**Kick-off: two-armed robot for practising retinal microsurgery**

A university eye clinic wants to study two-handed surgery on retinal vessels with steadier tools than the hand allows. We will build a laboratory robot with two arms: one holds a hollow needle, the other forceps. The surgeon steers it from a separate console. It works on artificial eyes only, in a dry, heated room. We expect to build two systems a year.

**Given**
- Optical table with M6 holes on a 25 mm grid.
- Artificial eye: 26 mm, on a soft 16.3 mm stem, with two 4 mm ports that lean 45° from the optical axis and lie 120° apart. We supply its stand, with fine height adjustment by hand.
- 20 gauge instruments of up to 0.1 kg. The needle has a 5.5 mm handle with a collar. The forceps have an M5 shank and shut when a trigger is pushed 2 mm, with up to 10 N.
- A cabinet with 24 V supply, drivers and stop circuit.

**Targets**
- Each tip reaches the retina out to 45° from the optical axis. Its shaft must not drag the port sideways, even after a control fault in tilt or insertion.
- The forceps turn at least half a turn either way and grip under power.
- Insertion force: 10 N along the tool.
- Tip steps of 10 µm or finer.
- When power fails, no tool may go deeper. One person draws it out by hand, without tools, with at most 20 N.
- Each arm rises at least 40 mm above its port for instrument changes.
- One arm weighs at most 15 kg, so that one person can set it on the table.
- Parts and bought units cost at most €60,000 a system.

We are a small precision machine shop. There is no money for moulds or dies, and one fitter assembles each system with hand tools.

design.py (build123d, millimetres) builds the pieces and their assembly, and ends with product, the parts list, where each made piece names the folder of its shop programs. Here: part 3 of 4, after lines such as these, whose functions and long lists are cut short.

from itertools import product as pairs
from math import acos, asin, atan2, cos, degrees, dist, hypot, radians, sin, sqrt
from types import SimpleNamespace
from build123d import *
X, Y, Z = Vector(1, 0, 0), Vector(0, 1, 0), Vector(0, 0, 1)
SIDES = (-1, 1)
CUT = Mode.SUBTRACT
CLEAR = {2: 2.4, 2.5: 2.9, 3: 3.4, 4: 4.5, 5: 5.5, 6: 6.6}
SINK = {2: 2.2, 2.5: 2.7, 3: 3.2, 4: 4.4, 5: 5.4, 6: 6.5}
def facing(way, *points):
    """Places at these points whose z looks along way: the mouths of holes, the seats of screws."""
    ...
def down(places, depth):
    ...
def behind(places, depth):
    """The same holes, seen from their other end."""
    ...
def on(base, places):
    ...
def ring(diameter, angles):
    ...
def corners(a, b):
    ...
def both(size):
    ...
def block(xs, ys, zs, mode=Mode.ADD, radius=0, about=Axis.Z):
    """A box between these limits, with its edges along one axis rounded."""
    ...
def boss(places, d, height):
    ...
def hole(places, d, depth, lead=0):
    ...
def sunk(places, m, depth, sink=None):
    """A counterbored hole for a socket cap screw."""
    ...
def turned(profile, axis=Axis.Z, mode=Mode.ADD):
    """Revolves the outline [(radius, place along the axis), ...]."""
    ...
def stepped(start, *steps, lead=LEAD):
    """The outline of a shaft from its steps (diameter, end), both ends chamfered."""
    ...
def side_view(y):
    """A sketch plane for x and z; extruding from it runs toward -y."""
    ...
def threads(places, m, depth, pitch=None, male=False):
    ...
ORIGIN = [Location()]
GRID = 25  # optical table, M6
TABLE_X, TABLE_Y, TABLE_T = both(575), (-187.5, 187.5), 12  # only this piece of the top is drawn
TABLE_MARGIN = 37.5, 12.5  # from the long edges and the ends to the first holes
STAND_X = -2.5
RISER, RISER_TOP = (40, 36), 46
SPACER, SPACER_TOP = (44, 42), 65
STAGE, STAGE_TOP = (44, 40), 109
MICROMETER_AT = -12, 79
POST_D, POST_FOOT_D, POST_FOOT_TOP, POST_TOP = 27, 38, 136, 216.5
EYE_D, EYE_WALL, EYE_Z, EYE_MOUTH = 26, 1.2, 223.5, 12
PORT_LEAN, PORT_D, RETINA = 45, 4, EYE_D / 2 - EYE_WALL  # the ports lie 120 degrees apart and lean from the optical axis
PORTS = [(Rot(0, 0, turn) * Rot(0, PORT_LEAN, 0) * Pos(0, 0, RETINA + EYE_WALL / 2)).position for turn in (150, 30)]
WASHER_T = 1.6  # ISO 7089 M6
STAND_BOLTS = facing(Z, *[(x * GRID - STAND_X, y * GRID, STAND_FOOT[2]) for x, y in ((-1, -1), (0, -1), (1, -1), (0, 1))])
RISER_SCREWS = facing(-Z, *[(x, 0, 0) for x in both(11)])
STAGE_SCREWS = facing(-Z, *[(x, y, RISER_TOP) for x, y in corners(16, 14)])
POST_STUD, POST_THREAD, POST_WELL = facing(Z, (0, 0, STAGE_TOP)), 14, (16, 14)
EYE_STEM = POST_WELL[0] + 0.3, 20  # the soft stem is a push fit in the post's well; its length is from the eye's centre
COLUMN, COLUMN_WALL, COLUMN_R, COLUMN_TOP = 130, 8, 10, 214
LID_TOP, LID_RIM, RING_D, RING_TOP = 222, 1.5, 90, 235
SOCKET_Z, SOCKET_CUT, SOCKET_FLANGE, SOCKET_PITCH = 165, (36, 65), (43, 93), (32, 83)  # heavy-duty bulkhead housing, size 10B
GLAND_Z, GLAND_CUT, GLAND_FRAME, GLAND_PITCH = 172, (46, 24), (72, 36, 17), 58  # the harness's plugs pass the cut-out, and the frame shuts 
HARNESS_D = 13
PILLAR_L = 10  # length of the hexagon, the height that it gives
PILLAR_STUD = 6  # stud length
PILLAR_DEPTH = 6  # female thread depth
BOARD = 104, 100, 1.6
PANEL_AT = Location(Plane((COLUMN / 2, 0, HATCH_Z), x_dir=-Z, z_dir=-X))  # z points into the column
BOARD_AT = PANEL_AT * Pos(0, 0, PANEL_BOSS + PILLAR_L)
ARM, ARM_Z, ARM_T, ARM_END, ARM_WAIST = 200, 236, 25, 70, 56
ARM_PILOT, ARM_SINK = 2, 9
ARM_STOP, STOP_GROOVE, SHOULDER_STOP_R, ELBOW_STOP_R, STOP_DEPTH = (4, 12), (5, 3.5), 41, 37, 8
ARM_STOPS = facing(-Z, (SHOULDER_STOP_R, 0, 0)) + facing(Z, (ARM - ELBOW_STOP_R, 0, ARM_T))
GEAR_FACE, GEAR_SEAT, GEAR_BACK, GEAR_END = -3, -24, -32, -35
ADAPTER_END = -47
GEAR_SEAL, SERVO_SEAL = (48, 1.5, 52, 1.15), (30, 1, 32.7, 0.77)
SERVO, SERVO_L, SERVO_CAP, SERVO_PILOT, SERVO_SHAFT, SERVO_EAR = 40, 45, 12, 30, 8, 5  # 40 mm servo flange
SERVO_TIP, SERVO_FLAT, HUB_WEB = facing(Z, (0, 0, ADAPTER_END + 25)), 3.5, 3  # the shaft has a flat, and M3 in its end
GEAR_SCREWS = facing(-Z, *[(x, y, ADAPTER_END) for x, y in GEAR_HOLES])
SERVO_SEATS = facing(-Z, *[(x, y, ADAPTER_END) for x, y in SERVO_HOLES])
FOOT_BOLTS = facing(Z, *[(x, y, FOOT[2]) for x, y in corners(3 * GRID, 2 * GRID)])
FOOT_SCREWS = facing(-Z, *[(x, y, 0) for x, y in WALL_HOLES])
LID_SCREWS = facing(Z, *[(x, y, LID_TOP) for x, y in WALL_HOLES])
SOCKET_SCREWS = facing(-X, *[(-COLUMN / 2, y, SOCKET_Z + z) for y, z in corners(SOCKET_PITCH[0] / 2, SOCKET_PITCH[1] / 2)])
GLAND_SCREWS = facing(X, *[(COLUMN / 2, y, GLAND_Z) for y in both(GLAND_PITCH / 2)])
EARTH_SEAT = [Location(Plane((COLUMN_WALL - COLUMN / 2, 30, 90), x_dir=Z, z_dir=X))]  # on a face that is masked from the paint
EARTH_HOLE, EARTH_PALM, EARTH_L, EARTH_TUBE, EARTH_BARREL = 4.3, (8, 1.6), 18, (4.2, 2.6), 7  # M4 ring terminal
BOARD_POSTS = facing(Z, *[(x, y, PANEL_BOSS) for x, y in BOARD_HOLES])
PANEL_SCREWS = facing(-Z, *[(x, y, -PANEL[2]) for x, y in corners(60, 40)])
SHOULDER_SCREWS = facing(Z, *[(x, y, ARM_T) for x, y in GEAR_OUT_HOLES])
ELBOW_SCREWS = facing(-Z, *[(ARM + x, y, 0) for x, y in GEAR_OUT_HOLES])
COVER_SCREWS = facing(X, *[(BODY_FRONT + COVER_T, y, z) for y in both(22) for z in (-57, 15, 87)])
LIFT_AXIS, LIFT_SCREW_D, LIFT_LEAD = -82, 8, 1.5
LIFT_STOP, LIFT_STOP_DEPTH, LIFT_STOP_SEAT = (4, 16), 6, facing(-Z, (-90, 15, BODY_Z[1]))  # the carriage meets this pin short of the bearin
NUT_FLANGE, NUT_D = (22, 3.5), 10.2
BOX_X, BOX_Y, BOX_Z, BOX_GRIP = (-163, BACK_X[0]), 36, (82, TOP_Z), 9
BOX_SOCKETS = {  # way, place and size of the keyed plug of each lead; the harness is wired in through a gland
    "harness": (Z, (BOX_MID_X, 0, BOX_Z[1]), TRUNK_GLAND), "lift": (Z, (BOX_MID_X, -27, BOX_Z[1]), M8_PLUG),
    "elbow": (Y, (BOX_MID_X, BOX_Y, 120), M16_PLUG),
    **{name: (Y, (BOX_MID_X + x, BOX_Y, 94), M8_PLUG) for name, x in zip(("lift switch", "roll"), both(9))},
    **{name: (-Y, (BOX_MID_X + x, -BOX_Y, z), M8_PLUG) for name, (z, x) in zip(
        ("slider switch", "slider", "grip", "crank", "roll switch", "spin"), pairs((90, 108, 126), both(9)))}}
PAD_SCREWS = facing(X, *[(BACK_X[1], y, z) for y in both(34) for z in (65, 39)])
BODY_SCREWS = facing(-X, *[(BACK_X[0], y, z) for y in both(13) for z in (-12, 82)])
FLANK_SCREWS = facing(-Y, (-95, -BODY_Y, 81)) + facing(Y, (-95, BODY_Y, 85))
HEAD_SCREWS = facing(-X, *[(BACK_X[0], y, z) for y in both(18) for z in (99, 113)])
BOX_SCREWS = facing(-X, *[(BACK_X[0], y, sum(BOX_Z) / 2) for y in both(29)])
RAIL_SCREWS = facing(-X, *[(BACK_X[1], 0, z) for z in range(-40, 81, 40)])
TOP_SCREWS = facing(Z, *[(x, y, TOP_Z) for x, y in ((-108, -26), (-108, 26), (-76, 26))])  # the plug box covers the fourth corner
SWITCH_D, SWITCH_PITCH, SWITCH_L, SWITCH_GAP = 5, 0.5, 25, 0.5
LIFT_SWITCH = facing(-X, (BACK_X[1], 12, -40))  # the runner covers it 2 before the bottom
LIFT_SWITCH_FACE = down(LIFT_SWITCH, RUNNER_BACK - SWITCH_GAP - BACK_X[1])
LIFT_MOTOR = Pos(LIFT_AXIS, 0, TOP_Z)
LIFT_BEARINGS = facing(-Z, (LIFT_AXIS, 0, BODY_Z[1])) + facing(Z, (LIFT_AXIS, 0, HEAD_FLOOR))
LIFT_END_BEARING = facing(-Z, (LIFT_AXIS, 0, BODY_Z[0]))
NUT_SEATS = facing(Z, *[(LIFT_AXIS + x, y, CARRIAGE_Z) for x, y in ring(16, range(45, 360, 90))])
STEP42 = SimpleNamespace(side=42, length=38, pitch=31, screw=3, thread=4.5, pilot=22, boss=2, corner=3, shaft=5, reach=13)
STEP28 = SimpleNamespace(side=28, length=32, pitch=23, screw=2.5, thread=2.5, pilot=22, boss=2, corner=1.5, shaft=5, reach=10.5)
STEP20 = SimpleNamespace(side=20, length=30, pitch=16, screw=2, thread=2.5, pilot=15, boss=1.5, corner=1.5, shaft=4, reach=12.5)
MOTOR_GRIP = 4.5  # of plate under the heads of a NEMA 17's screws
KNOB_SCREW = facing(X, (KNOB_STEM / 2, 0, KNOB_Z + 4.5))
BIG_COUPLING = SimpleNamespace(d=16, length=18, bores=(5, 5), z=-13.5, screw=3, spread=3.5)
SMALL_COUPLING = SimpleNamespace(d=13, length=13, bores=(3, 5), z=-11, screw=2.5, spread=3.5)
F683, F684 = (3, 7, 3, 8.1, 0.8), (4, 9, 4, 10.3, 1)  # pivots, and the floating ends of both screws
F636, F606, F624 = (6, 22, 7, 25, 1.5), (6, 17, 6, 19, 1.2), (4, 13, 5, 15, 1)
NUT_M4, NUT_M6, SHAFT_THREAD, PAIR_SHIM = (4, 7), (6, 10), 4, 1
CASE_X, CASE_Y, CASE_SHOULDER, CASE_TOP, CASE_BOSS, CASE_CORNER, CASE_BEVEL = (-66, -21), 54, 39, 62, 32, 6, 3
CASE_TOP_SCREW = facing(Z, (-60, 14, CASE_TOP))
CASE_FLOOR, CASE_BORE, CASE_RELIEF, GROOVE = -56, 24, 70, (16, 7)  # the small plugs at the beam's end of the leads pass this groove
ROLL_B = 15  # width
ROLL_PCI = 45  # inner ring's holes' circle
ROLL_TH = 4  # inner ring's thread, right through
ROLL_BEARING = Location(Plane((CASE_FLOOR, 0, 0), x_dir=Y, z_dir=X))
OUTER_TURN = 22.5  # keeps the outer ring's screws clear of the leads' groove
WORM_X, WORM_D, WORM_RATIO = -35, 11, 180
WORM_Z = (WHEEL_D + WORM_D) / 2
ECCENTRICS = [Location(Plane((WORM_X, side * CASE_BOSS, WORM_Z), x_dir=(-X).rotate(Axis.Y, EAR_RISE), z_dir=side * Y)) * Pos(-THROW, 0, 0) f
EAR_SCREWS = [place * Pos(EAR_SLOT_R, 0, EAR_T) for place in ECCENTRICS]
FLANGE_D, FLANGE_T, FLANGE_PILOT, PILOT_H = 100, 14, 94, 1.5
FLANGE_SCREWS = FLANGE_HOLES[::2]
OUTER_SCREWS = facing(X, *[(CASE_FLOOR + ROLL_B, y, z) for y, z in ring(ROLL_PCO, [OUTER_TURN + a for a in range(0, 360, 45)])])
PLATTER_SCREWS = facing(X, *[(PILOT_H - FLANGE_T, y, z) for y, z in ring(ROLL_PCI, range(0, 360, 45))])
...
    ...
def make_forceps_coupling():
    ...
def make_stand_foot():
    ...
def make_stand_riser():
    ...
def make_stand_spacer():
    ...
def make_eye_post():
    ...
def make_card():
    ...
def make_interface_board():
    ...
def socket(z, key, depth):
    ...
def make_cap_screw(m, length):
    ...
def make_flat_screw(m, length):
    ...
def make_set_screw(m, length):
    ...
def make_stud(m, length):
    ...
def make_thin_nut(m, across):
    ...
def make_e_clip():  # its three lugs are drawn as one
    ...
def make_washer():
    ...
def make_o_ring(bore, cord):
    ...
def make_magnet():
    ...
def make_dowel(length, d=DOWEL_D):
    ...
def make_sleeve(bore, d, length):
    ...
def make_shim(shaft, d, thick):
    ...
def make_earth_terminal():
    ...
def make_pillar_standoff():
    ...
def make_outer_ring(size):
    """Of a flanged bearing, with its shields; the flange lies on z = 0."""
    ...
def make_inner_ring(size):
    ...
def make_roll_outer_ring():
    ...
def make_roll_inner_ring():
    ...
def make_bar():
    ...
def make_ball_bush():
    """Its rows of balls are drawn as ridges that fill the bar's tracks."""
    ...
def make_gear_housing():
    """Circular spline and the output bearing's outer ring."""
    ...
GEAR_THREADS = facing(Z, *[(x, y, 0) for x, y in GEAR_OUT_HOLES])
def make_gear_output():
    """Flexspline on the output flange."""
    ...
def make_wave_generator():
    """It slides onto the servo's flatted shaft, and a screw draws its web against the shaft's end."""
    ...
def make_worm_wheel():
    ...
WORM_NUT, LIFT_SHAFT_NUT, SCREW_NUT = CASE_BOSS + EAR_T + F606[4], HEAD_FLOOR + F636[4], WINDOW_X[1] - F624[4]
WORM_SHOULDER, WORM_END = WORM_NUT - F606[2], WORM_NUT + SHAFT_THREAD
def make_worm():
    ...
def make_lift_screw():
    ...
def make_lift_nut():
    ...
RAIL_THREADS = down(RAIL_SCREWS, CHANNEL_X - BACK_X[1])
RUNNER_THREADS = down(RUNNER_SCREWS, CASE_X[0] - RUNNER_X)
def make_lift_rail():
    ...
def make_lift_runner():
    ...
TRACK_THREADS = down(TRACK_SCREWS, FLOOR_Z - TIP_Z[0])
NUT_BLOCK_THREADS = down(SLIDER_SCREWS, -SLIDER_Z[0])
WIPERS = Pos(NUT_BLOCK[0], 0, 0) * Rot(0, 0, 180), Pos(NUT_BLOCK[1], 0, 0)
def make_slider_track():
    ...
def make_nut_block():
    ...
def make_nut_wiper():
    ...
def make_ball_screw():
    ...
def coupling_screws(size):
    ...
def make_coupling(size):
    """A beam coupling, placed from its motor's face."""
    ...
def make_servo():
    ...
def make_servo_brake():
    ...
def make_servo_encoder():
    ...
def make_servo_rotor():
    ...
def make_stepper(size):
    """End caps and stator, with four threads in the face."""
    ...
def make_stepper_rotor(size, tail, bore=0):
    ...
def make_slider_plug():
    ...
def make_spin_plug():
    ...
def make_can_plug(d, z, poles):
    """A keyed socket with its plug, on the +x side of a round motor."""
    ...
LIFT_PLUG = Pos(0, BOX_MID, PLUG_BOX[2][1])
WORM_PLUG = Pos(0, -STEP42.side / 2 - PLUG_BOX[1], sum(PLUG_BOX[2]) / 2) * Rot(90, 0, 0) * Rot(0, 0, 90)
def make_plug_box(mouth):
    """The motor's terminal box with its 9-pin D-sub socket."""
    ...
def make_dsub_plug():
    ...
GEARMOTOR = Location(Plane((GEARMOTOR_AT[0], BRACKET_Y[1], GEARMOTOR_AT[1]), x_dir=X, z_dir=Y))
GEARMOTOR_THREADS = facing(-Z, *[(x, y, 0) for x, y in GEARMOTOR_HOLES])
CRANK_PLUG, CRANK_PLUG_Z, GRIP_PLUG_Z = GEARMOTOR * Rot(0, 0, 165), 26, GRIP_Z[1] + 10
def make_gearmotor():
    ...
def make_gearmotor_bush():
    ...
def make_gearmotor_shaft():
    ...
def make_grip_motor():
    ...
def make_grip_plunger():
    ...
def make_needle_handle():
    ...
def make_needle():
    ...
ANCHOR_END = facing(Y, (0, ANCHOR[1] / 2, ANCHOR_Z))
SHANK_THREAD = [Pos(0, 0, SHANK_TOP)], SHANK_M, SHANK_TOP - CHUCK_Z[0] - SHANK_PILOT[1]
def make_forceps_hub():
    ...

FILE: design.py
def make_forceps_trigger():
    """It carries the tube, and insulates it from the mandrel. Its slot passes the jaws' anchor, which is its stop at both ends."""
    slot = ANCHOR_Z - ANCHOR[0] / 2, ANCHOR_Z + ANCHOR[0] / 2 + GRIP_STROKE
    with BuildPart() as trigger:
        turned(stepped(SPRING_Z[1], (TRIGGER_D, TRIGGER_Z), lead=0.1))
        block(both(ANCHOR[0] / 2 + 0.05), both(TRIGGER_D), slot, CUT)
        hole(facing(-Z, (0, 0, SPRING_Z[1])), GAUGE, TUBE_Z[1] - SPRING_Z[1])
        hole(facing(-Z, (0, 0, SPRING_Z[1])), GAUGE_BORE, slot[0] - SPRING_Z[1])
    return trigger.part


def make_forceps_tube():
    with BuildPart() as tube:
        turned([(GAUGE_BORE / 2, TUBE_Z[0]), (GAUGE / 2, TUBE_Z[0]), (GAUGE / 2, TUBE_Z[1]), (GAUGE_BORE / 2, TUBE_Z[1])])
    return tube.part


JAW_ROOT = FORCEPS_TIP + JAW_L


def make_forceps_jaws():
    """Anchor, wire and the two springy jaws, which stand open. The tube's mouth rides up their backs and shuts their tips."""
    with BuildPart() as jaws:
        turned(stepped(JAW_ROOT, (GAUGE_BORE - 0.06, ANCHOR_Z), lead=0.01))
        boss(behind(ANCHOR_END, 0), *ANCHOR)
        with BuildSketch(side_view(JAW_W / 2)):
            for side in SIDES:
                Polygon(*[(side * x, JAW_ROOT - along) for x, along in JAW[::side]], align=None)
        extrude(amount=JAW_W)
    return jaws.part


def make_forceps_spring():
    with BuildPart() as spring:
        turned([(0.7, SPRING_Z[0]), (0.95, SPRING_Z[0]), (0.95, SPRING_Z[1]), (0.7, SPRING_Z[1])])
    return spring.part


def make_round_switch():
    with BuildPart() as switch:
        turned(stepped(0, (SWITCH_D, SWITCH_L)))
    return switch.part


def make_flat_switch():
    with BuildPart() as switch:
        block(*SLIDER_SWITCH, radius=0.8)
    return switch.part


SWITCH_PLUG_X = SLIDER_SWITCH[0][0] - 6, SLIDER_SWITCH[0][0]


def make_switch_plug():
    with BuildPart() as plug:
        block(SWITCH_PLUG_X, *SLIDER_SWITCH[1:])
    return plug.part


SOCKET_EAR, SOCKET_H, SOCKET_BODY, SOCKET_INSERT = 4, 27, 73, (34, 57, 14)


def make_cabinet_socket():
    wall, about = -COLUMN / 2, lambda height: (SOCKET_Z - height / 2, SOCKET_Z + height / 2)
    with BuildPart() as body:
        block((wall - SOCKET_EAR, wall), both(SOCKET_FLANGE[0] / 2), about(SOCKET_FLANGE[1]), radius=4, about=Axis.X)
        block((wall - SOCKET_H, wall), both(SOCKET_FLANGE[0] / 2 - 1), about(SOCKET_BODY), radius=4, about=Axis.X)
        block((wall - SOCKET_H, wall - 14), both(SOCKET_CUT[0] / 2), about(SOCKET_CUT[1]), CUT, 2, Axis.X)
        block((wall - SOCKET_H + 3, wall + SOCKET_INSERT[2]), both(SOCKET_INSERT[0] / 2), about(SOCKET_INSERT[1]), radius=2, about=Axis.X)
        hole(down(SOCKET_SCREWS, -SOCKET_EAR), CLEAR[4], SOCKET_EAR)
    return body.part


def make_gland():
    """The two halves of the frame and its slit grommet are drawn as one"""
    wide, high, thick = GLAND_FRAME
    with BuildPart() as gland:
        block((COLUMN / 2, COLUMN / 2 + thick), both(wide / 2), (GLAND_Z - high / 2, GLAND_Z + high / 2), radius=4, about=Axis.X)
        hole(facing(X, (COLUMN / 2 + thick, 0, GLAND_Z)), HARNESS_D, thick, 1)
        sunk(down(GLAND_SCREWS, -thick), 4, thick, thick - SOCKET_EAR)
    return gland.part


def make_distributor():
    thick = BOX_X[1] - BOX_X[0]
    with BuildPart() as box:
        block(BOX_X, both(BOX_Y), BOX_Z, radius=2, about=Axis.X)
        for way, place, (d, length) in BOX_SOCKETS.values():
            boss(facing(way, place), d, length / 2)
            boss(facing(way, place), 0.8 * d, length)
        sunk(down(BOX_SCREWS, -thick), 4, thick, thick - BOX_GRIP)
    return box.part


def make_lead_pad():
    with BuildPart() as pad:
        block((CASE_X[0], CASE_X[0] + PAD_T), STRAP_Y, both(GROOVE[0] / 2 - 0.3))
    return pad.part


def make_table_top():
    columns = range(int((TABLE_X[0] + TABLE_MARGIN[1]) / GRID), int((TABLE_X[1] - TABLE_MARGIN[1]) / GRID) + 1)
    rows = range(int((TABLE_Y[0] + TABLE_MARGIN[0]) / GRID), int((TABLE_Y[1] - TABLE_MARGIN[0]) / GRID) + 1)
    outline = Wire.make_polygon([(x, y, 0) for x, y in zip((TABLE_X[0], TABLE_X[1], TABLE_X[1], TABLE_X[0]), (TABLE_Y[0],) * 2 + (TABLE_Y[1],) * 2)])
    holes = [Wire.make_circle(3, Plane((x * GRID, y * GRID, 0))) for x in columns for y in rows]
    with BuildPart() as table:
        extrude(Face(outline, holes), TABLE_T, dir=Z)
    return table.part


def make_eye():
    with BuildPart() as eye:
        Sphere(EYE_D / 2)
        turned(stepped(-EYE_STEM[1], (EYE_STEM[0], 0), lead=1))
        Sphere(EYE_D / 2 - EYE_WALL, mode=CUT)
        hole(facing(Z, (0, 0, EYE_D / 2)), EYE_MOUTH, EYE_D / 2)
        for port in PORTS:
            hole(facing(port, port * 1.2), PORT_D, port.length / 2)
    return eye.part


STAGE_THREADS = down(STAGE_SCREWS, SPACER_TOP - RISER_TOP)
STAGE_FRONT = -STAGE[1] / 2
STAGE_HEADS = facing(-Y, *[(x, STAGE_FRONT, z) for x, z in ((-18, 74), (-15, 102), (10, 90), (17, 90))]) \
    + facing(Z, *[(x, y, STAGE_TOP) for x, y in corners(18, 16)])


def make_stage():
    with BuildPart() as stage:
        block(both(STAGE[0] / 2), both(STAGE[1] / 2), (SPACER_TOP, SPACER_TOP + 30))
        block(both(STAGE[0] / 2 - 1), both(STAGE[1] / 2 - 1), (SPACER_TOP + 30, SPACER_TOP + 32))
        block(both(STAGE[0] / 2), both(STAGE[1] / 2), (SPACER_TOP + 32, STAGE_TOP))
        block((-10, 2), (STAGE_FRONT - 1, STAGE_FRONT + 2), (82, 105))  # the locking tab
        hole(STAGE_THREADS, 3, 8)
        hole(POST_STUD, 6, 9)
        hole(STAGE_HEADS, 4, 1.5)
    return stage.part


def make_stage_fittings(kind):
    with BuildPart() as fitting:
        if kind == "micrometer":
            turned(stepped(0, (6, 11), (8, 14), (9.5, 26), (5, 29)))
        elif kind == "lock":
            turned(stepped(0, (4, 2), (8, 7)))
        else:
            turned(stepped(-1.5, (4, 0.2), lead=0.2))
            socket(0.2, 1.5, 1)
    return fitting.part


# ================================================================ assembly
FITTED = []  # every copy: its piece, name, arm, body, place and tag
SCREWS = {}  # what each fastener is bought as


def fit(name, piece, body, places=ORIGIN, frame=None, arms=ARMS, tag=None):
    """Copies of a piece on the same body of each arm; the places are given in that body's frame, or in another."""
    copies = []
    for arm, place in pairs(arms, places):
        at = (arm.at[frame or body] if arm else STAND) * place
        number = sum(copy.piece == name for copy in FITTED) + 1
        FITTED.append(SimpleNamespace(piece=name, name=f"{name}-{number}", arm=arm, body=body, at=at, tag=tag or frame or body))
        copies.append(at * piece)
    return copies


def screws(name, m, length, body, places, **where):
    SCREWS[name] = f"ISO4762 M{m}x{length}"
    return fit(name, make_cap_screw(m, length), body, places, **where)


def set_screws(name, m, length, body, places, **where):
    SCREWS[name] = f"ISO4026 M{m}x{length}"
    return fit(name, make_set_screw(m, length), body, places, **where)


def gear_units(name, piece, shoulder, elbow, places=ORIGIN):
    """The same piece in the shoulder's and the elbow's drive."""
    return fit(name, piece, shoulder, places, "shoulder gear") + fit(name, piece, elbow, places, "elbow gear")


def gear_outputs(piece):
    return (fit("Gear output", piece, "upper arm", [Pos(0, 0, ARM_PILOT)], tag="shoulder gear")
            + fit("Gear output", piece, "upper arm", [Pos(ARM, 0, ARM_T - ARM_PILOT) * Rot(180, 0, 0)], tag="elbow gear"))


def stage_motors(name, piece, lift, roll, places=ORIGIN):
    """The same piece on the lift's and the rotary table's motor."""
    return (fit(name, piece, lift, on(LIFT_MOTOR, places), "forearm", tag="lift motor")
            + fit(name, piece, roll, on(WORM_MOTOR, places), "carriage", tag="roll motor"))


def pivot_rings(name, piece, inner):
    return [copy for p in PIVOTS.values() for outer, faces in zip(p.outers, p.faces)
            for copy in fit(name, piece, p.inner if inner else outer, down(faces, F683[4]), p.inner, tag=outer)]


def pin_kinds(tag):
    """The pieces that are a pivot's two pins."""
    return ["Pivot pin", "Arbor pin"] if tag == "crank lug" else ["Pivot pin" if len(PIVOTS[tag].outers) == 1 else "Long pivot pin"] * 2


def pivot_pins(name, piece):
    return [copy for tag, p in PIVOTS.items() for kind, face in zip(pin_kinds(tag), p.faces[-1]) if kind == name
            for copy in fit(name, piece, p.inner, [face], tag=tag)]


def pivot_shims(name, piece):
    return [copy for tag, p in PIVOTS.items() for faces in p.faces for copy in fit(name, piece, p.inner, down(faces, CHEEK + GAP), tag=tag)]


def pivot_screws(name):
    return [copy for tag, p in PIVOTS.items() for copy in set_screws(name, PIN_SCREW, 3, p.inner, p.screws, tag=tag)]


def seated(size, lengths):
    """Where a coupling's two set screws stand when their tips touch the shafts."""
    return [down([place], (size.d - bore) / 2 - lengths)[0] for place, bore in zip(coupling_screws(size), size.bores)]


RIG, ONLY_LEFT, ONLY_RIGHT = dict(arms=[None]), dict(arms=[LEFT]), dict(arms=[RIGHT])
HEAD_PARTS = dict(frame="tool head", arms=[RIGHT])
WORM_AT = Location(Plane((WORM_X, 0, WORM_Z), z_dir=Y))
COIL_AT = [Pos(MOTOR_ARM, 0, 0) * Location(side_view(COIL_Y))]

if __name__ == "__main__":
    assembly = Compound(children=[
        *fit("Table top", make_table_top(), "rig", [Pos(-STAND_X, 0, -TABLE_T)], **RIG),  # Table top
        # base
        *fit("Base foot", make_base_foot(), "base"),  # Base foot

        *screws("Foot bolt", 6, 16, "base", down(FOOT_BOLTS, SINK[6])),  # Foot bolt
        *fit("Base column", make_base_column(), "base"),  # Base column
        *screws("Foot screw", 4, 16, "base", down(FOOT_SCREWS, SINK[4])),  # Foot screw
        *fit("Base lid", make_base_lid(), "base"),  # Base lid
        *screws("Lid screw", 4, 12, "base", down(LID_SCREWS, SINK[4])),  # Lid screw
        *fit("Shoulder ring", make_shoulder_ring(), "base", [Pos(0, 0, LID_TOP)], **ONLY_LEFT),  # Shoulder ring
        *fit("Shoulder ring", make_shoulder_ring(), "base", [Pos(0, 0, LID_TOP) * Rot(0, 0, 180)], **ONLY_RIGHT),  # Shoulder ring
        *fit("Cabinet socket", make_cabinet_socket(), "base"),  # Cabinet socket
        *screws("Socket screw", 4, 10, "base", down(SOCKET_SCREWS, -SOCKET_EAR)),  # Socket screw
        *fit("Gland", make_gland(), "base"),  # Gland
        *screws("Gland screw", 4, 10, "base", down(GLAND_SCREWS, -SOCKET_EAR)),  # Gland screw
        *fit("Earth terminal", make_earth_terminal(), "base", EARTH_SEAT),  # Earth terminal
        *screws("Earth screw", 4, 8, "base", down(EARTH_SEAT, -EARTH_PALM[1])),  # Earth screw
        *fit("Service panel", make_service_panel(), "base", [PANEL_AT]),  # Service panel
        *screws("Panel screw", 4, 10, "base", on(PANEL_AT, PANEL_SCREWS)),  # Panel screw
        *fit("Board spacer", make_pillar_standoff(), "base", on(PANEL_AT, BOARD_POSTS)),  # Board spacer
        *fit("Interface board", make_interface_board(), "base", [BOARD_AT]),  # Interface board
        *screws("Board screw", 3, 6, "base", on(PANEL_AT, down(BOARD_POSTS, -PILLAR_L - BOARD[2]))),  # Board screw
        # shoulder and elbow
        *gear_units("Gear housing", make_gear_housing(), "base", "forearm"),  # Gear housing
        *gear_outputs(make_gear_output()),  # Gear output
        *gear_units("Wave generator", make_wave_generator(), "shoulder rotor", "elbow rotor"),  # Wave generator
        *gear_units("Generator screw", make_cap_screw(3, 8), "shoulder rotor", "elbow rotor", down(SERVO_TIP, -HUB_WEB)),  # Generator screw
        *gear_units("Motor adapter", make_motor_adapter(), "base", "forearm"),  # Motor adapter
        *gear_units("Gear seal", make_o_ring(*GEAR_SEAL[:2]), "base", "forearm", [Pos(0, 0, GEAR_BACK - GEAR_SEAL[3] / 2)]),  # Gear seal
        *gear_units("Servo seal", make_o_ring(*SERVO_SEAL[:2]), "base", "forearm", [Pos(0, 0, ADAPTER_END + SERVO_SEAL[3] / 2)]),  # Servo seal
        *gear_units("Servo", make_servo(), "base", "forearm"),  # Servo
        *gear_units("Servo brake", make_servo_brake(), "base", "forearm"),  # Servo brake
        *gear_units("Servo encoder", make_servo_encoder(), "base", "forearm"),  # Servo encoder
        *gear_units("Servo rotor", make_servo_rotor(), "shoulder rotor", "elbow rotor"),  # Servo rotor
        *screws("Servo screw", 4, 12, "base", down(SERVO_SEATS, -SERVO_EAR), frame="shoulder gear"),  # Servo screw
        *screws("Servo screw", 4, 12, "forearm", down(SERVO_SEATS, -SERVO_EAR), frame="elbow gear"),  # Servo screw
        *screws("Shoulder gear screw", 4, 40, "base", GEAR_SCREWS, frame="shoulder gear"),  # Shoulder gear screw
        *screws("Elbow gear screw", 4, 35, "forearm", GEAR_SCREWS, frame="elbow gear"),  # Elbow gear screw
        *fit("Upper arm", make_upper_arm(), "upper arm"),  # Upper arm
        *fit("Arm stop pin", make_dowel(ARM_STOP[1], ARM_STOP[0]), "upper arm", down(ARM_STOPS, STOP_DEPTH)),  # Arm stop pin
        *screws("Shoulder screw", 5, 20, "upper arm", down(SHOULDER_SCREWS, ARM_SINK)),  # Shoulder screw
        *screws("Elbow screw", 5, 20, "upper arm", down(ELBOW_SCREWS, ARM_SINK)),  # Elbow screw
        *fit("Forearm", make_forearm(), "forearm"),  # Forearm
        # lift
        *fit("Back plate", make_back_plate(), "forearm"),  # Back plate
        *screws("Pad screw", 5, 16, "forearm", down(PAD_SCREWS, SINK[5])),  # Pad screw
        *fit("Distributor", make_distributor(), "forearm"),  # Distributor
        *screws("Distributor screw", 4, 16, "forearm", down(BOX_SCREWS, -BOX_GRIP)),  # Distributor screw
        *fit("Lift body", make_lift_body(), "forearm"),  # Lift body
        *screws("Lift body screw", 4, 12, "forearm", down(BODY_SCREWS, SINK[4])),  # Lift body screw
        *screws("Lift flank screw", 3, 5, "forearm", FLANK_SCREWS),  # Lift flank screw
        *fit("Lift cover", make_lift_cover(), "forearm"),  # Lift cover
        *fit("Lift cover screw", make_flat_screw(2, 6), "forearm", COVER_SCREWS),  # Lift cover screw
        *fit("Lift head", make_lift_head(), "forearm"),  # Lift head
        *fit("Lift stop", make_dowel(LIFT_STOP[1], LIFT_STOP[0]), "forearm", down(LIFT_STOP_SEAT, LIFT_STOP_DEPTH)),  # Lift stop
        *screws("Lift head screw", 4, 12, "forearm", down(HEAD_SCREWS, SINK[4])),  # Lift head screw
        *fit("Lift top plate", make_lift_top_plate(), "forearm"),  # Lift top plate
        *screws("Top plate screw", 4, 16, "forearm", down(TOP_SCREWS, SINK[4])),  # Top plate screw
        *fit("Lift rail", make_lift_rail(), "forearm"),  # Lift rail
        *screws("Rail screw", 4, 10, "forearm", down(RAIL_SCREWS, SINK[4])),  # Rail screw
        *fit("Lift runner", make_lift_runner(), "carriage"),  # Lift runner
        *fit("Lift carriage", make_lift_carriage(), "carriage"),  # Lift carriage
        *screws("Runner screw", 3, 12, "carriage", down(RUNNER_THREADS, -9)),  # Runner screw
        *fit("Lift screw", make_lift_screw(), "lift screw", [Pos(LIFT_AXIS, 0, 0)], "forearm"),  # Lift screw
        *fit("Lift nut", make_lift_nut(), "carriage"),  # Lift nut
        *screws("Lift nut screw", 3, 10, "carriage", down(NUT_SEATS, -NUT_FLANGE[1])),  # Lift nut screw
        *fit("Large bearing outer ring", make_outer_ring(F636), "forearm", LIFT_BEARINGS),  # Large bearing outer ring
        *fit("Large bearing inner ring", make_inner_ring(F636), "lift screw", LIFT_BEARINGS, "forearm"),  # Large bearing inner ring
        *fit("Shaft shim", make_shim(F636[0], 8, PAIR_SHIM), "lift screw", behind(LIFT_BEARINGS[:1], F636[2] - F636[4]), "forearm"),  # Shaft shim
        *fit("Screw bearing outer ring", make_outer_ring(F684), "forearm", LIFT_END_BEARING),  # Screw bearing outer ring
        *fit("Screw bearing inner ring", make_inner_ring(F684), "lift screw", LIFT_END_BEARING, "forearm"),  # Screw bearing inner ring
        *fit("Shaft nut", make_thin_nut(*NUT_M6), "lift screw", down(LIFT_BEARINGS[1:], -F636[4]), "forearm"),  # Shaft nut
        *fit("Home switch", make_round_switch(), "forearm", LIFT_SWITCH_FACE),  # Home switch
        *fit("Switch nut", make_thin_nut(SWITCH_D, 8), "forearm", LIFT_SWITCH),  # Switch nut
        # the two like stage motors
        *stage_motors("Stage motor", make_stepper(STEP42), "forearm", "carriage"),  # Stage motor
        *stage_motors("Stage motor rotor", make_stepper_rotor(STEP42, 14), "lift screw", "worm"),  # Stage motor rotor
        *screws("Stage motor screw", 3, 8, "forearm", motor_threads(STEP42, LIFT_MOTOR, MOTOR_GRIP), tag="lift motor"),  # Stage motor screw
        *screws("Stage motor screw", 3, 8, "carriage", motor_threads(STEP42, WORM_MOTOR, MOTOR_GRIP), tag="roll motor"),  # Stage motor screw
        *fit("Lift plug box", make_plug_box(LIFT_PLUG), "forearm", [LIFT_MOTOR], tag="lift motor"),  # Lift plug box
        *fit("Roll plug box", make_plug_box(WORM_PLUG), "carriage", [WORM_MOTOR], tag="roll motor"),  # Roll plug box
        *fit("Motor plug", make_dsub_plug(), "forearm", [LIFT_MOTOR * LIFT_PLUG], tag="lift motor"),  # Motor plug
        *fit("Motor plug", make_dsub_plug(), "carriage", [WORM_MOTOR * WORM_PLUG], tag="roll motor"),  # Motor plug
        *stage_motors("Knob", make_knob(), "lift screw", "worm"),  # Knob
        *stage_motors("Knob screw", make_set_screw(3, 4), "lift screw", "worm", KNOB_SCREW),  # Knob screw
        *stage_motors("Stage coupling", make_coupling(BIG_COUPLING), "lift screw", "worm"),  # Stage coupling
        *stage_motors("Stage coupling screw", make_set_screw(3, 5), "lift screw", "worm", seated(BIG_COUPLING, 5)),  # Stage coupling screw
        # rotary table
        *fit("Table housing", make_table_housing(), "carriage"),  # Table housing
        *screws("Housing screw", 4, 12, "carriage", down(CASE_SCREWS, 5)),  # Housing screw
        *screws("Housing top screw", 4, 6, "carriage", CASE_TOP_SCREW),  # Housing top screw
        *fit("Lead clamp", make_lead_clamp(), "carriage"),  # Lead clamp
        *fit("Lead pad", make_lead_pad(), "carriage"),  # Lead pad
        *screws("Lead clamp screw", 3, 8, "carriage", STRAP_SCREWS),  # Lead clamp screw
        *fit("Roll bearing outer ring", make_roll_outer_ring(), "carriage", [ROLL_BEARING * Rot(0, 0, OUTER_TURN)]),  # Roll bearing outer ring
        *fit("Roll bearing inner ring", make_roll_inner_ring(), "beam", [ROLL_BEARING]),  # Roll bearing inner ring
        *screws("Roll bearing screw", 4, 20, "carriage", down(OUTER_SCREWS, SINK[4])),  # Roll bearing screw
        *fit("Worm wheel", make_worm_wheel(), "beam"),  # Worm wheel
        *fit("Worm", make_worm(), "worm", [WORM_AT], "carriage"),  # Worm
        *fit("Eccentric bush", make_eccentric_bush(), "carriage", ECCENTRICS),  # Eccentric bush
        *screws("Eccentric screw", 3, 8, "carriage", EAR_SCREWS),  # Eccentric screw
        *fit("Worm bearing outer ring", make_outer_ring(F606), "carriage", WORM_BEARINGS),  # Worm bearing outer ring
        *fit("Worm bearing inner ring", make_inner_ring(F606), "worm", WORM_BEARINGS, "carriage"),  # Worm bearing inner ring
        *fit("Shaft shim", make_shim(F606[0], 8, PAIR_SHIM), "worm", behind(WORM_BEARINGS[:1], F606[2] - F606[4]), "carriage"),  # Shaft shim
        *fit("Shaft nut", make_thin_nut(*NUT_M6), "worm", down(WORM_BEARINGS, -F606[4]), "carriage"),  # Shaft nut
        *fit("Worm motor plate", make_worm_motor_plate(), "carriage"),  # Worm motor plate
        *fit("Locating dowel", make_dowel(10), "carriage", down(PLATE_DOWELS, 5)),  # Locating dowel
        *fit("Roll stop", make_dowel(ROLL_STOP_L, ROLL_STOP_D), "carriage", down(ROLL_STOPS, ROLL_STOP_L)),  # Roll stop
        *screws("Motor plate screw", 4, 16, "carriage", PLATE_SCREWS),  # Motor plate screw
        *fit("Home switch", make_round_switch(), "carriage", ROLL_SWITCH_FACE),  # Home switch
        *fit("Switch nut", make_thin_nut(SWITCH_D, 8), "carriage", ROLL_SWITCH),  # Switch nut
        *fit("Platter", make_platter(), "beam"),  # Platter
        *screws("Platter screw", 4, 35, "beam", down(PLATTER_SCREWS, SINK[4])),  # Platter screw
        *fit("Home flag", make_dowel(14), "beam", down(ROLL_FLAG, 7)),  # Home flag
        *fit("Roll stop pin", make_dowel(ROLL_PIN_L, ROLL_STOP_D), "beam", down(ROLL_PIN, ROLL_PIN_L)),  # Roll stop pin
        *fit("Left flange", make_left_flange(), "beam", **ONLY_LEFT),  # Left flange
        *fit("Right flange", make_right_flange(), "beam", **ONLY_RIGHT),  # Right flange
        *screws("Flange screw", 4, 16, "beam", down(FLANGE_SCREWS, SINK[4])),  # Flange screw
        # beam
        *fit("Beam floor", make_beam_floor(), "beam"),  # Beam floor
        *fit("Beam side A", make_beam_side_a(), "beam"),  # Beam side A
        *fit("Beam side B", make_beam_side_b(), "beam"),  # Beam side B
        *screws("Side screw", 2.5, 8, "beam", down(SIDE_SCREWS[-1] + SIDE_SCREWS[1], SINK[2.5])),  # Side screw
        *screws("Side root screw", 2.5, 16, "beam", down(SIDE_ROOTS[-1] + SIDE_ROOTS[1], SINK[2.5] + PILOT_H - FLANGE_T)),  # Side root screw
        *screws("Floor root screw", 3, 16, "beam", down(FLOOR_ROOTS, SINK[3] + PILOT_H - FLANGE_T)),  # Floor root screw
        *fit("Root dowel", make_dowel(14), "beam", down(ROOT_DOWELS, 5)),  # Root dowel
        *fit("Nose", make_nose(), "beam"),  # Nose
        *screws("Nose screw", 3, 12, "beam", down(NOSE_SCREWS, SINK[3])),  # Nose screw
        *fit("Nose dowel", make_dowel(14), "beam", down(NOSE_DOWELS, 15)),  # Nose dowel
        *fit("Slider track", make_slider_track(), "beam"),  # Slider track
        *screws("Track screw", 2.5, 10, "beam", down(TRACK_SCREWS, SINK[2.5])),  # Track screw
        *fit("Nut block", make_nut_block(), "slider"),  # Nut block
        *fit("Nut wiper", make_nut_wiper(), "slider", WIPERS),  # Nut wiper
        *fit("Ball screw", make_ball_screw(), "ball screw", [Pos(0, 0, SCREW_Z)], "beam"),  # Ball screw
        *fit("Drive block", make_drive_block(), "beam"),  # Drive block
        *fit("Locating dowel", make_dowel(10), "beam", down(DRIVE_DOWELS, 10)),  # Locating dowel
        *screws("Drive block screw", 3, 10, "beam", down(DRIVE_SCREWS, SINK[3])),  # Drive block screw
        *fit("End block", make_end_block(), "beam"),  # End block
        *screws("End block screw", 2.5, 10, "beam", down(END_SCREWS, SINK[2.5])),  # End block screw
        *fit("Drive bearing outer ring", make_outer_ring(F624), "beam", SCREW_BEARINGS),  # Drive bearing outer ring
        *fit("Drive bearing inner ring", make_inner_ring(F624), "ball screw", SCREW_BEARINGS, "beam"),  # Drive bearing inner ring
        *fit("Screw shim", make_shim(F624[0], 6, PAIR_SHIM), "ball screw", behind(SCREW_BEARINGS[:1], F624[2] - F624[4]), "beam"),  # Screw shim
        *fit("Screw bearing outer ring", make_outer_ring(F684), "beam", END_BEARING),  # Screw bearing outer ring
        *fit("Screw bearing inner ring", make_inner_ring(F684), "ball screw", END_BEARING, "beam"),  # Screw bearing inner ring
        *fit("Screw nut", make_thin_nut(*NUT_M4), "ball screw", down(SCREW_BEARINGS[:1], -F624[4]), "beam"),  # Screw nut
        *fit("Slider coupling", make_coupling(SMALL_COUPLING), "ball screw", [SLIDER_MOTOR], "beam"),  # Slider coupling
        *set_screws("Slider coupling screw", 2.5, 4, "ball screw", on(SLIDER_MOTOR, seated(SMALL_COUPLING, 4)), frame="beam"),  # Slider coupling screw
        *fit("Slider motor", make_stepper(STEP28), "beam", [SLIDER_MOTOR]),  # Slider motor
        *fit("Slider motor plug", make_slider_plug(), "beam", [SLIDER_MOTOR]),  # Slider motor plug
        *fit("Slider motor rotor", make_stepper_rotor(STEP28, 0), "ball screw", [SLIDER_MOTOR], "beam"),  # Slider motor rotor
        *screws("Slider motor screw", 2.5, 30, "beam", down(SLIDER_MOTOR_SCREWS, SLIDER_MOTOR_SINK)),  # Slider motor screw
        *fit("Slider switch", make_flat_switch(), "beam"),  # Slider switch
        *fit("Slider switch plug", make_switch_plug(), "beam"),  # Slider switch plug
        # linkage
        *fit("Slider", make_slider(), "slider"),  # Slider
        *screws("Slider screw", 2.5, 8, "slider", down(SLIDER_SCREWS, SINK[2.5])),  # Slider screw
        *fit("Slider dowel", make_dowel(8), "slider", down(SLIDER_DOWELS, SLIDER_DOWEL_DEPTH - 0.3)),  # Slider dowel
        *fit("Home magnet", make_magnet(), "slider", MAGNET_SEAT),  # Home magnet
        *fit("Motor bracket", make_motor_bracket(), "slider"),  # Motor bracket
        *fit("Locating dowel", make_dowel(10), "slider", down(BRACKET_DOWELS, 10)),  # Locating dowel
        *fit("Crank stop", make_dowel(8), "slider", behind(CRANK_STOPS, 0)),  # Crank stop
        *screws("Bracket screw", 3, 12, "slider", BRACKET_SCREWS),  # Bracket screw
        *fit("Crank motor", make_gearmotor(), "slider", [GEARMOTOR]),  # Crank motor
        *fit("Crank motor bush", make_gearmotor_bush(), "slider", [GEARMOTOR]),  # Crank motor bush
        *fit("Crank motor plug", make_can_plug(GEARMOTOR_D, CRANK_PLUG_Z, 6), "slider", [CRANK_PLUG]),  # Crank motor plug
        *fit("Crank motor shaft", make_gearmotor_shaft(), "motor arm"),  # Crank motor shaft
        *fit("Crank motor screw", make_flat_screw(3, 8), "slider", GEARMOTOR_SCREWS),  # Crank motor screw
        *fit("Motor arm", make_motor_arm(), "motor arm"),  # Motor arm
        *set_screws("Motor arm screw", 3, 4, "motor arm", down(ARM_SCREWS[:1], ARM_HUB / 2 - SHAFT_FLAT - 4) + ARM_SCREWS[1:]),  # Motor arm screw
        *fit("Drive rod", make_drive_rod(), "drive rod"),  # Drive rod
        *fit("Front crank", make_front_crank(), "front crank"),  # Front crank
        *fit("Rear crank", make_rear_crank(), "rear crank"),  # Rear crank
        *fit("Left crank spring", make_left_crank_spring(), "rear crank", COIL_AT, **ONLY_LEFT),  # Left crank spring
        *fit("Right crank spring", make_right_crank_spring(), "rear crank", COIL_AT, **ONLY_RIGHT),  # Right crank spring
        *fit("Arbor sleeve", make_sleeve(*ARBOR), "rear crank", COIL_AT),  # Arbor sleeve
        *fit("Leg peg", make_dowel(PEG_L), "rear crank", down(CRANK_PEG_SEAT, PEG_L)),  # Leg peg
        *fit("Leg peg", make_dowel(PEG_L), "drive rod", down(ROD_PEG_SEAT, PEG_L / 2)),  # Leg peg
        *fit("Coupler", make_coupler(), "coupler"),  # Coupler
        *fit("Guide link", make_guide_link(), "guide link"),  # Guide link
        *fit("Ball bush", make_ball_bush(), "guide link"),  # Ball bush
        *fit("Bar", make_bar(), "bar"),  # Bar
        *fit("Bar clip", make_e_clip(), "bar", [Pos(0, 0, CLIP_Z)]),  # Bar clip
        *fit("Bar eye", make_bar_eye(), "bar"),  # Bar eye
        *fit("Top link", make_top_link(), "top link"),  # Top link
        *pivot_rings("Pivot bearing outer ring", make_outer_ring(F683), inner=False),  # Pivot bearing outer ring
        *pivot_rings("Pivot bearing inner ring", make_inner_ring(F683), inner=True),  # Pivot bearing inner ring
        *pivot_shims("Pivot shim", make_shim(PIN_D, SHIM_D, GAP)),  # Pivot shim
        *pivot_pins("Pivot pin", make_pivot_pin()),  # Pivot pin
        *pivot_pins("Long pivot pin", make_long_pivot_pin()),  # Long pivot pin
        *pivot_pins("Arbor pin", make_arbor_pin()),  # Arbor pin
        *pivot_screws("Pin screw"),  # Pin screw
        # left tool
        *fit("Tool clamp", make_tool_clamp(), "tool head", **ONLY_LEFT),  # Tool clamp
        *set_screws("Clamp screw", 3, 3, "tool head", down(CLAMP_SCREWS, CLAMP_X[1] - (HANDLE_D - 0.02) / 2 - 3), **ONLY_LEFT),  # Clamp screw
        *fit("Needle handle", make_needle_handle(), "tool head", **ONLY_LEFT),  # Needle handle
        *fit("Needle", make_needle(), "tool head", **ONLY_LEFT),  # Needle
        *fit("Needle sleeve", make_needle_sleeve(), "tool head", **ONLY_LEFT),  # Needle sleeve
        # right tool
        *fit("Head frame", make_head_frame(), "tool head", **ONLY_RIGHT),  # Head frame
        *fit("Spin motor", make_stepper(STEP20), "tool head", [SPIN_MOTOR], **ONLY_RIGHT),  # Spin motor
        *fit("Spin motor plug", make_spin_plug(), "tool head", [SPIN_MOTOR], **ONLY_RIGHT),  # Spin motor plug
        *fit("Spin motor rotor", make_stepper_rotor(STEP20, 5, MANDREL_D + 0.4), "spindle", [SPIN_MOTOR], **HEAD_PARTS),  # Spin motor rotor
        *screws("Spin motor screw", 2, 10, "tool head", SPIN_SCREWS, **ONLY_RIGHT),  # Spin motor screw
        *fit("Grip bracket", make_grip_bracket(), "tool head", **ONLY_RIGHT),  # Grip bracket
        *screws("Grip bracket screw", 2.5, 8, "tool head", LEG_SCREWS, **ONLY_RIGHT),  # Grip bracket screw
        *fit("Grip motor", make_grip_motor(), "tool head", **ONLY_RIGHT),  # Grip motor
        *fit("Grip motor plug", make_can_plug(GRIP_D - 0.4, GRIP_PLUG_Z, 4), "tool head", [Rot(0, 0, 210)], **ONLY_RIGHT),  # Grip motor plug
        *fit("Grip motor plunger", make_grip_plunger(), "mandrel", **HEAD_PARTS),  # Grip motor plunger
        *screws("Grip motor screw", 2.5, 5, "tool head", down(GRIP_SEATS, -1), **ONLY_RIGHT),  # Grip motor screw
        *fit("Mandrel", make_mandrel(), "mandrel", **HEAD_PARTS),  # Mandrel
        *fit("Mandrel sleeve", make_mandrel_sleeve(), "mandrel", **HEAD_PARTS),  # Mandrel sleeve
        *set_screws("Sleeve screw", 2, 2, "mandrel", down(SLEEVE_SCREWS[:1], 0.5) + SLEEVE_SCREWS[1:], **HEAD_PARTS),  # Sleeve screw
        *fit("Forceps coupling", make_forceps_coupling(), "spindle", **HEAD_PARTS),  # Forceps coupling
        *set_screws("Forceps screw", 2.5, 3, "spindle", down(CHUCK_SCREW, 0.5), **HEAD_PARTS),  # Forceps screw
        *fit("Forceps hub", make_forceps_hub(), "spindle", **HEAD_PARTS),  # Forceps hub
        *fit("Forceps trigger", make_forceps_trigger(), "tube", **HEAD_PARTS),  # Forceps trigger
        *fit("Forceps tube", make_forceps_tube(), "tube", **HEAD_PARTS),  # Forceps tube
        *fit("Forceps spring", make_forceps_spring(), "spindle", **HEAD_PARTS),  # Forceps spring
        *fit("Forceps jaws", make_forceps_jaws(), "spindle", **HEAD_PARTS),  # Forceps jaws
        # eye stand
        *fit("Stand foot", make_stand_foot(), "rig", **RIG),  # Stand foot
        *fit("Stand washer", make_washer(), "rig", STAND_BOLTS, **RIG),  # Stand washer
        *screws("Stand bolt", 6, 20, "rig", down(STAND_BOLTS, -WASHER_T), **RIG),  # Stand bolt
        *fit("Stand riser", make_stand_riser(), "rig", **RIG),  # Stand riser
        *fit("Stand spacer", make_stand_spacer(), "rig", **RIG),  # Stand spacer
        *screws("Riser screw", 5, 50, "rig", down(RISER_SCREWS, SINK[5]), **RIG),  # Riser screw
        *fit("Stage", make_stage(), "rig", **RIG),  # Stage
        *fit("Stage micrometer", make_stage_fittings("micrometer"), "rig", facing(X, (STAGE[0] / 2, *MICROMETER_AT)), **RIG),  # Stage micrometer
        *fit("Stage lock", make_stage_fittings("lock"), "rig", facing(-Y, (-4, STAGE_FRONT - 1, 93)), **RIG),  # Stage lock
        *fit("Stage plug", make_stage_fittings("head"), "rig", STAGE_HEADS, **RIG),  # Stage plug
        *screws("Stage screw", 3, 20, "rig", down(STAGE_SCREWS, 5), **RIG),  # Stage screw
        *fit("Post stud", make_stud(6, 20), "rig", down(POST_STUD, -12), **RIG),  # Post stud
        *fit("Eye post", make_eye_post(), "rig", **RIG),  # Eye post
        *fit("Card", make_card(), "rig", [Pos(0, 0, POST_FOOT_TOP)], **RIG),  # Card
        *fit("Eye", make_eye(), "rig", [Pos(0, 0, EYE_Z)], **RIG),  # Eye
    ])

    # ============================================================ pieces
    BRIGHT, ANODISED, BLACK, GREY, STEEL = "aluminium", "black anodised", "black paint", "#b9b8ab paint", "bright steel"
    MADE = {
        ("aluminium 6061-T6", GREY): ["Base foot", "Base column", "Service panel", "Base lid", "Upper arm"],
        ("aluminium 6061-T6", ANODISED): ["Shoulder ring", "Motor adapter", "Forearm", "Back plate", "Lift body", "Lift head", "Lift top plate",
                                       "Lift carriage", "Knob", "Table housing", "Lead clamp", "Worm motor plate", "Platter", "Drive block", "End block",
                                       "Lift cover", "Eccentric bush"],
        ("aluminium 6061-T6", BRIGHT): ["Left flange", "Right flange", "Beam floor", "Beam side A", "Beam side B", "Nose", "Forceps coupling",
                                        "Stand foot", "Stand riser", "Stand spacer"],
        ("aluminium 7075-T6", BRIGHT): ["Slider", "Motor bracket", "Motor arm", "Drive rod", "Front crank", "Rear crank", "Coupler", "Guide link",
                                        "Bar eye", "Top link", "Tool clamp", "Head frame", "Grip bracket"],
        ("stainless steel 420", STEEL): ["Pivot pin", "Long pivot pin", "Arbor pin"],
        ("spring steel", STEEL): ["Left crank spring", "Right crank spring"],
        ("stainless steel 303", STEEL): ["Mandrel", "Mandrel sleeve", "Needle sleeve"],
        ("acetal (POM)", "#e9e2bf plastic"): ["Eye post"],
        ("card", "white card"): ["Card"],
        ("FR4", "green plastic"): ["Interface board"],
    }
    pieces = {name: {"folder": name.lower().replace(" ", "_"), "material": material, "finish": finish}
              for (material, finish), names in MADE.items() for name in names}
    pieces["Eye post"]["threads"] = threads(behind(POST_STUD, 0), 6, POST_THREAD)
    pieces["Forceps coupling"]["threads"] = threads(down(CHUCK_MOUTH, SHANK_PILOT[1]), SHANK_M, CHUCK_THREAD - SHANK_PILOT[1])
    SCREWS.update({"Locating dowel": "ISO2338 3x10", "Slider dowel": "ISO2338 3x8", "Crank stop": "ISO2338 3x8",
                   "Knob screw": "ISO4026 M3x4", "Stage coupling screw": "ISO4026 M3x5", "Crank motor screw": "ISO10642 M3x8",
                   "Lift cover screw": "ISO10642 M2x6", "Leg peg": "ISO2338 3x6", "Bar clip": "DIN6799 6",
                   "Shaft nut": "ISO4035 M6", "Screw nut": "ISO4035 M4", "Stand washer": "ISO7089 M6", "Post stud": "ROD M6x20",
                   "Switch nut": "ISO4035 M5x0.5", "Home flag": "ISO2338 3x14", "Root dowel": "ISO2338 3x14", "Nose dowel": "ISO2338 3x14",
                   "Gear seal": "ORING 48x1.5", "Servo seal": "ORING 30x1", "Home magnet": "MAGNET 3x3", "Generator screw": "ISO4762 M3x8"})
    pieces.update({name: {"bought": size} for name, size in SCREWS.items()})
    for name in ("Stand bolt", "Flange screw", "Side screw", "Nose screw", "Slider screw", "Bracket screw", "Crank motor screw",
                 "Pin screw", "Clamp screw", "Spin motor screw", "Grip bracket screw", "Grip motor screw", "Sleeve screw", "Forceps screw"):
        pieces[name].update(material="stainless steel 304", finish="stainless steel")
    pieces["Shaft nut"].update(finish="blackened steel")
    for name in ("Gear seal", "Servo seal"):
        pieces[name].update(material="rubber NBR", finish="black rubber")

    def unit(sold_as, parts):
        """A bought unit: {piece: (material, finish, grams, threads)}."""
        for name, (material, finish, grams, *tapping) in parts.items():
            pieces[name] = {"bought": sold_as, "material": material, "finish": finish, "grams": grams}
            if tapping:
                pieces[name]["threads"] = [thread for group in tapping for thread in group]

    def copies(piece, arm=None, tag=None):
        return [c for c in FITTED if c.piece == piece and c.arm is arm and tag in (None, c.tag)]

    def one(piece, arm=None, tag=None):
        return copies(piece, arm, tag)[0].name

    bolts = [c.at.position for c in FITTED if c.piece in ("Foot bolt", "Stand bolt")]
    unit("optical table top, M6 on a 25 mm grid", {"Table top": (
        "aluminium 6061-T6", "#8c8b89 paint", 13400, threads(facing(Z, *[(p.X, p.Y, TABLE_T) for p in bolts]), 6, TABLE_T))})
    unit("heavy-duty bulkhead socket 10B, 42 poles and earth, 10 A", {"Cabinet socket": ("aluminium", BLACK, 150)})
    unit("split grommet frame for a 46 x 24 cut-out, with 13 mm strain relief grommet", {"Gland": ("PA6", "black plastic", 30)})
    unit("bare ring terminal 2.5 mm2, M4", {"Earth terminal": ("copper, tinned", "tin", 1.2)})
    for name, (d, length), grams in (("Arm stop pin", ARM_STOP, 1.2), ("Lift stop", LIFT_STOP, 1.6),
                                     ("Roll stop pin", (ROLL_STOP_D, ROLL_PIN_L), 2.5), ("Roll stop", (ROLL_STOP_D, ROLL_STOP_L), 4.6)):
        unit(f"hardened dowel pin {d} m6 x {length}, steel, ISO 8734", {name: ("hardened steel, 60 HRC", "ground steel", grams)})
    for name, size, grams in (("Pivot shim", "3 x 4.5", 0.07), ("Screw shim", "4 x 6", 0.12), ("Shaft shim", "6 x 8", 0.17)):
        unit(f"precision shim ring {size} x 1, in steps of 0.01", {name: ("stainless steel 304", STEEL, grams)})
    unit("round spacer M4 x 8, bore 4.3, outside 8, nylon", {"Arbor sleeve": ("PA6", "#e8e6dc plastic", 0.3)})
    unit("male-female hexagon standoff M3 x 10 + 6, 5.5 across flats, brass", {"Board spacer": (
        "brass", "brass", 2.23, threads([Pos(0, 0, -0.75)], 3, PILLAR_STUD - 0.75, male=True), threads([Pos(0, 0, PILLAR_L)], 3, PILLAR_DEPTH))})
    unit("passive distributor box, earthed, with fixed 41-core trunk cable, nine M8 ports of 1.5 to 3 A and one M16 port of 5 A", {
        "Distributor": ("aluminium", BLACK, 260)})
    unit("self-adhesive foam strip, EPDM", {"Lead pad": ("foam", "black rubber", 0.1)})
    unit("strain wave reducer unit 17, 100 to 1, 24 N m, with crossed roller bearing and seal", {
        "Gear housing": ("steel", "grey steel", 440), "Gear output": ("steel", STEEL, 160, threads(GEAR_THREADS, 5, 8)),
        "Wave generator": ("steel", STEEL, 80)})
    unit("servo motor 40 mm, 24 V 50 W, 0.16 N m, with oil seal, 24 V holding brake of 0.16 N m and battery-less multi-turn absolute encoder", {
        "Servo": ("steel", BLACK, 260), "Servo brake": ("steel", BLACK, 70), "Servo encoder": ("PA6-GF30", "#d9d9d2 plastic", 30),
        "Servo rotor": ("steel", STEEL, 90, threads(SERVO_TIP, 3, 6))})
    unit("profile rail and carriage miniature 15, long, 140 long, tapped from below, 6.37 kN", {
        "Lift rail": ("steel", "ground steel", 148, threads(RAIL_THREADS, 4, 8)), "Lift runner": ("steel", STEEL, 92, threads(RUNNER_THREADS, 3, 4))})
    unit("lead screw and nut Tr8 x 1.5, black PTFE coat, ends machined", {
        "Lift screw": ("stainless steel 303", "blackened steel", 58, threads([Pos(0, 0, LIFT_SHAFT_NUT + SHAFT_THREAD)], 6, SHAFT_THREAD + 0.5, male=True)),
        "Lift nut": ("phosphor bronze", "bronze", 13)})
    for name, code, size, grams in (("Pivot", "F683ZZ", F683, 0.5), ("Screw", "F684ZZ", F684, 1.1), ("Drive", "F624ZZ", F624, 3.4),
                                    ("Worm", "F606ZZ", F606, 6.5), ("Large", "F636ZZ", F636, 14)):
        unit(f"flanged ball bearing {code}, {size[0]} x {size[1]} x {size[2]}", {
            f"{name} bearing outer ring": ("bearing steel", STEEL, 0.75 * grams), f"{name} bearing inner ring": ("bearing steel", STEEL, 0.25 * grams)})
    unit("inductive proximity switch M5 x 0.5 x 25, 1.5 mm, 24 V, NPN", {"Home switch": (
        "stainless steel 303", STEEL, 3, threads([Pos(0, 0, SWITCH_L)], SWITCH_D, SWITCH_L, SWITCH_PITCH, True))})
    unit("bistable magnetic reed switch 22 x 4 x 2.6, 24 V, with plug", {
        "Slider switch": ("PA6", "black plastic", 0.5), "Slider switch plug": ("PA6", "black plastic", 0.1)})

    def face_threads(motor):
        return threads(motor_threads(motor), motor.screw, motor.thread)

    unit("NEMA stepper motor 17, 42 x 38, double shaft 5, 24 V 1.7 A, 0.4 N m, with D-sub terminal box", {
        "Stage motor": ("steel", BLACK, 215, face_threads(STEP42)), "Stage motor rotor": ("steel", STEEL, 65),
        "Lift plug box": ("ABS", "black plastic", 18), "Roll plug box": ("ABS", "black plastic", 18)})
    unit("D-sub plug, 9 poles, with hood, 5 A", {"Motor plug": ("ABS", "#b4b8be plastic", 15)})
    for name, size, grams in (("Stage coupling", BIG_COUPLING, 8), ("Slider coupling", SMALL_COUPLING, 4)):
        unit(f"beam coupling {size.d} x {size.length}, bores {size.bores[0]} and {size.bores[1]}", {name: ("aluminium", BRIGHT, grams, *[
            threads([place], size.screw, (size.d - bore) / 2) for place, bore in zip(coupling_screws(size), size.bores)])})
    unit("bolted crossed roller bearing 35 x 95 x 15, static 22.3 kN", {
        "Roll bearing outer ring": ("bearing steel", "ground steel", 371),
        "Roll bearing inner ring": ("bearing steel", "ground steel", 249,
                                    threads([Pos(x, y, ROLL_B) for x, y in ring(ROLL_PCI, range(0, 360, 45))], ROLL_TH, ROLL_B))})
    # Worm, wheel and both screws are ordered with their ends and bores machined; teeth and threads are drawn smooth
    unit("worm reducer set, module 0.5, 180 to 1, self-locking, lapped as a pair to 0.01 of backlash", {
        "Worm wheel": ("phosphor bronze", "bronze", 390),
        "Worm": ("steel", STEEL, 35, threads([Pos(0, 0, WORM_END), Pos(0, 0, 0.5 - WORM_NUT)], 6, SHAFT_THREAD + 0.5, male=True))})
    unit("ball screw actuator 6 x 1 in a 30 mm U-rail, with inner block", {
        "Slider track": ("steel", "blackened steel", 205, threads(TRACK_THREADS, 2.5, 6.7)),
        "Nut block": ("steel", "blackened steel", 48, threads(NUT_BLOCK_THREADS, 2.5, 5.7)), "Nut wiper": ("rubber NBR", "#8a1420 plastic", 0.5),
        "Ball screw": ("bearing steel", STEEL, 33, threads(facing(X, (SCREW_NUT + 0.5, 0, 0)), 4, SHAFT_THREAD + 0.5, male=True))})
    unit("NEMA stepper motor 11, 28 x 32, shaft 5, 24 V 0.67 A, 0.06 N m", {
        "Slider motor": ("steel", BLACK, 90, face_threads(STEP28)), "Slider motor plug": ("PA6", "black plastic", 0.2),
        "Slider motor rotor": ("steel", STEEL, 20)})
    unit("spur gear motor 35 mm, 24 V DC 0.4 A, 8 rpm, 1 N m, back-driven by 0.5 to 0.9 N m, with a two-channel Hall encoder in its rear cap", {
        "Crank motor": ("steel", "#a9acae paint", 125, threads(GEARMOTOR_THREADS, 3, 5)), "Crank motor bush": ("brass", "brass", 0.4),
        "Crank motor shaft": ("steel", STEEL, 3), "Crank motor plug": ("PA6", "black plastic", 0.3)})
    unit("miniature ball spline 8 x 15 x 25, light preload, 1190 N, tilting moment 3.3 N m, shaft ends machined", {
        "Ball bush": ("bearing steel", STEEL, 18), "Bar": ("bearing steel", STEEL, 40)})
    unit("NEMA stepper motor 8, 20 x 30, hollow shaft 4, 24 V 0.6 A, 0.018 N m", {
        "Spin motor": ("steel", BLACK, 50, face_threads(STEP20)),
        "Spin motor plug": ("PA6", "#e8dfc0 plastic", 0.5), "Spin motor rotor": ("steel", STEEL, 12)})
    unit("linear stepper motor 25 mm, non-turning plunger, 24 V 0.2 A, 15 N", {
        "Grip motor": ("steel", BLACK, 33), "Grip motor plug": ("PA6", "black plastic", 0.2), "Grip motor plunger": ("stainless steel 303", STEEL, 2)})
    unit("hollow needle 20 gauge, with handle", {"Needle handle": ("PPSU", "black plastic", 4), "Needle": ("stainless steel 316", STEEL, 0.1)})
    unit("intraocular microforceps 20 gauge, sliding tube, spring return, M5 shank", {
        "Forceps hub": ("PPSU", "black plastic", 1.2, threads(*SHANK_THREAD, male=True)), "Forceps trigger": ("PPSU", "black plastic", 0.05),
        "Forceps tube": ("stainless steel 316", STEEL, 0.1),
        "Forceps jaws": ("stainless spring steel 301", STEEL, 0.1), "Forceps spring": ("stainless spring steel 301", STEEL, 0.05)})
    for name in ("Forceps jaws", "Left crank spring", "Right crank spring"):
        pieces[name]["flexible"] = True
    unit("artificial eyeball for surgical practice, 26 mm, with mounting stem", {"Eye": ("silicone", "#f6f4e4 plastic", 4.5)})
    # The stage is drawn locked at one height, and its plugs are the heads of its own screws
    unit("manual micrometer lift stage, 40 mm", {
        "Stage": ("aluminium", BLACK, 200, threads(STAGE_THREADS, 3, 8), threads(POST_STUD, 6, 9)),
        "Stage micrometer": ("steel", "chrome", 12), "Stage lock": ("steel", STEEL, 2), "Stage plug": ("steel", STEEL, 0.2)})

    # ============================================================ motion
    def body(arm, name):
        return "table" if name in ("rig", "base") else f"{arm.side} {name}"

    def spot(arm, frame, point=(0, 0, 0)):
        return list((arm.at[frame] * Pos(point)).position)

    def turn(place, direction):
        return list((place * Pos(direction)).position - place.position)

    def joint(arm, name, kind, on, moves, frame, point, axis, limits=None, drawn=0):
        entry = {"name": f"{arm.side} {name}", "type": kind, "on": body(arm, on), "moves": body(arm, moves),
                 "at": spot(arm, frame, point), "axis": turn(arm.at[frame], axis)}
        return {**entry, "range": [round(end - drawn, 1) for end in limits]} if limits else entry

    bodies = {"table": []}
    for c in FITTED:
        bodies.setdefault(body(c.arm, c.body), []).append(c.name)

    joints, loops, couples, drives, tools, joins, springs = [], [], [], [], [], [], []
    O = 0, 0, 0
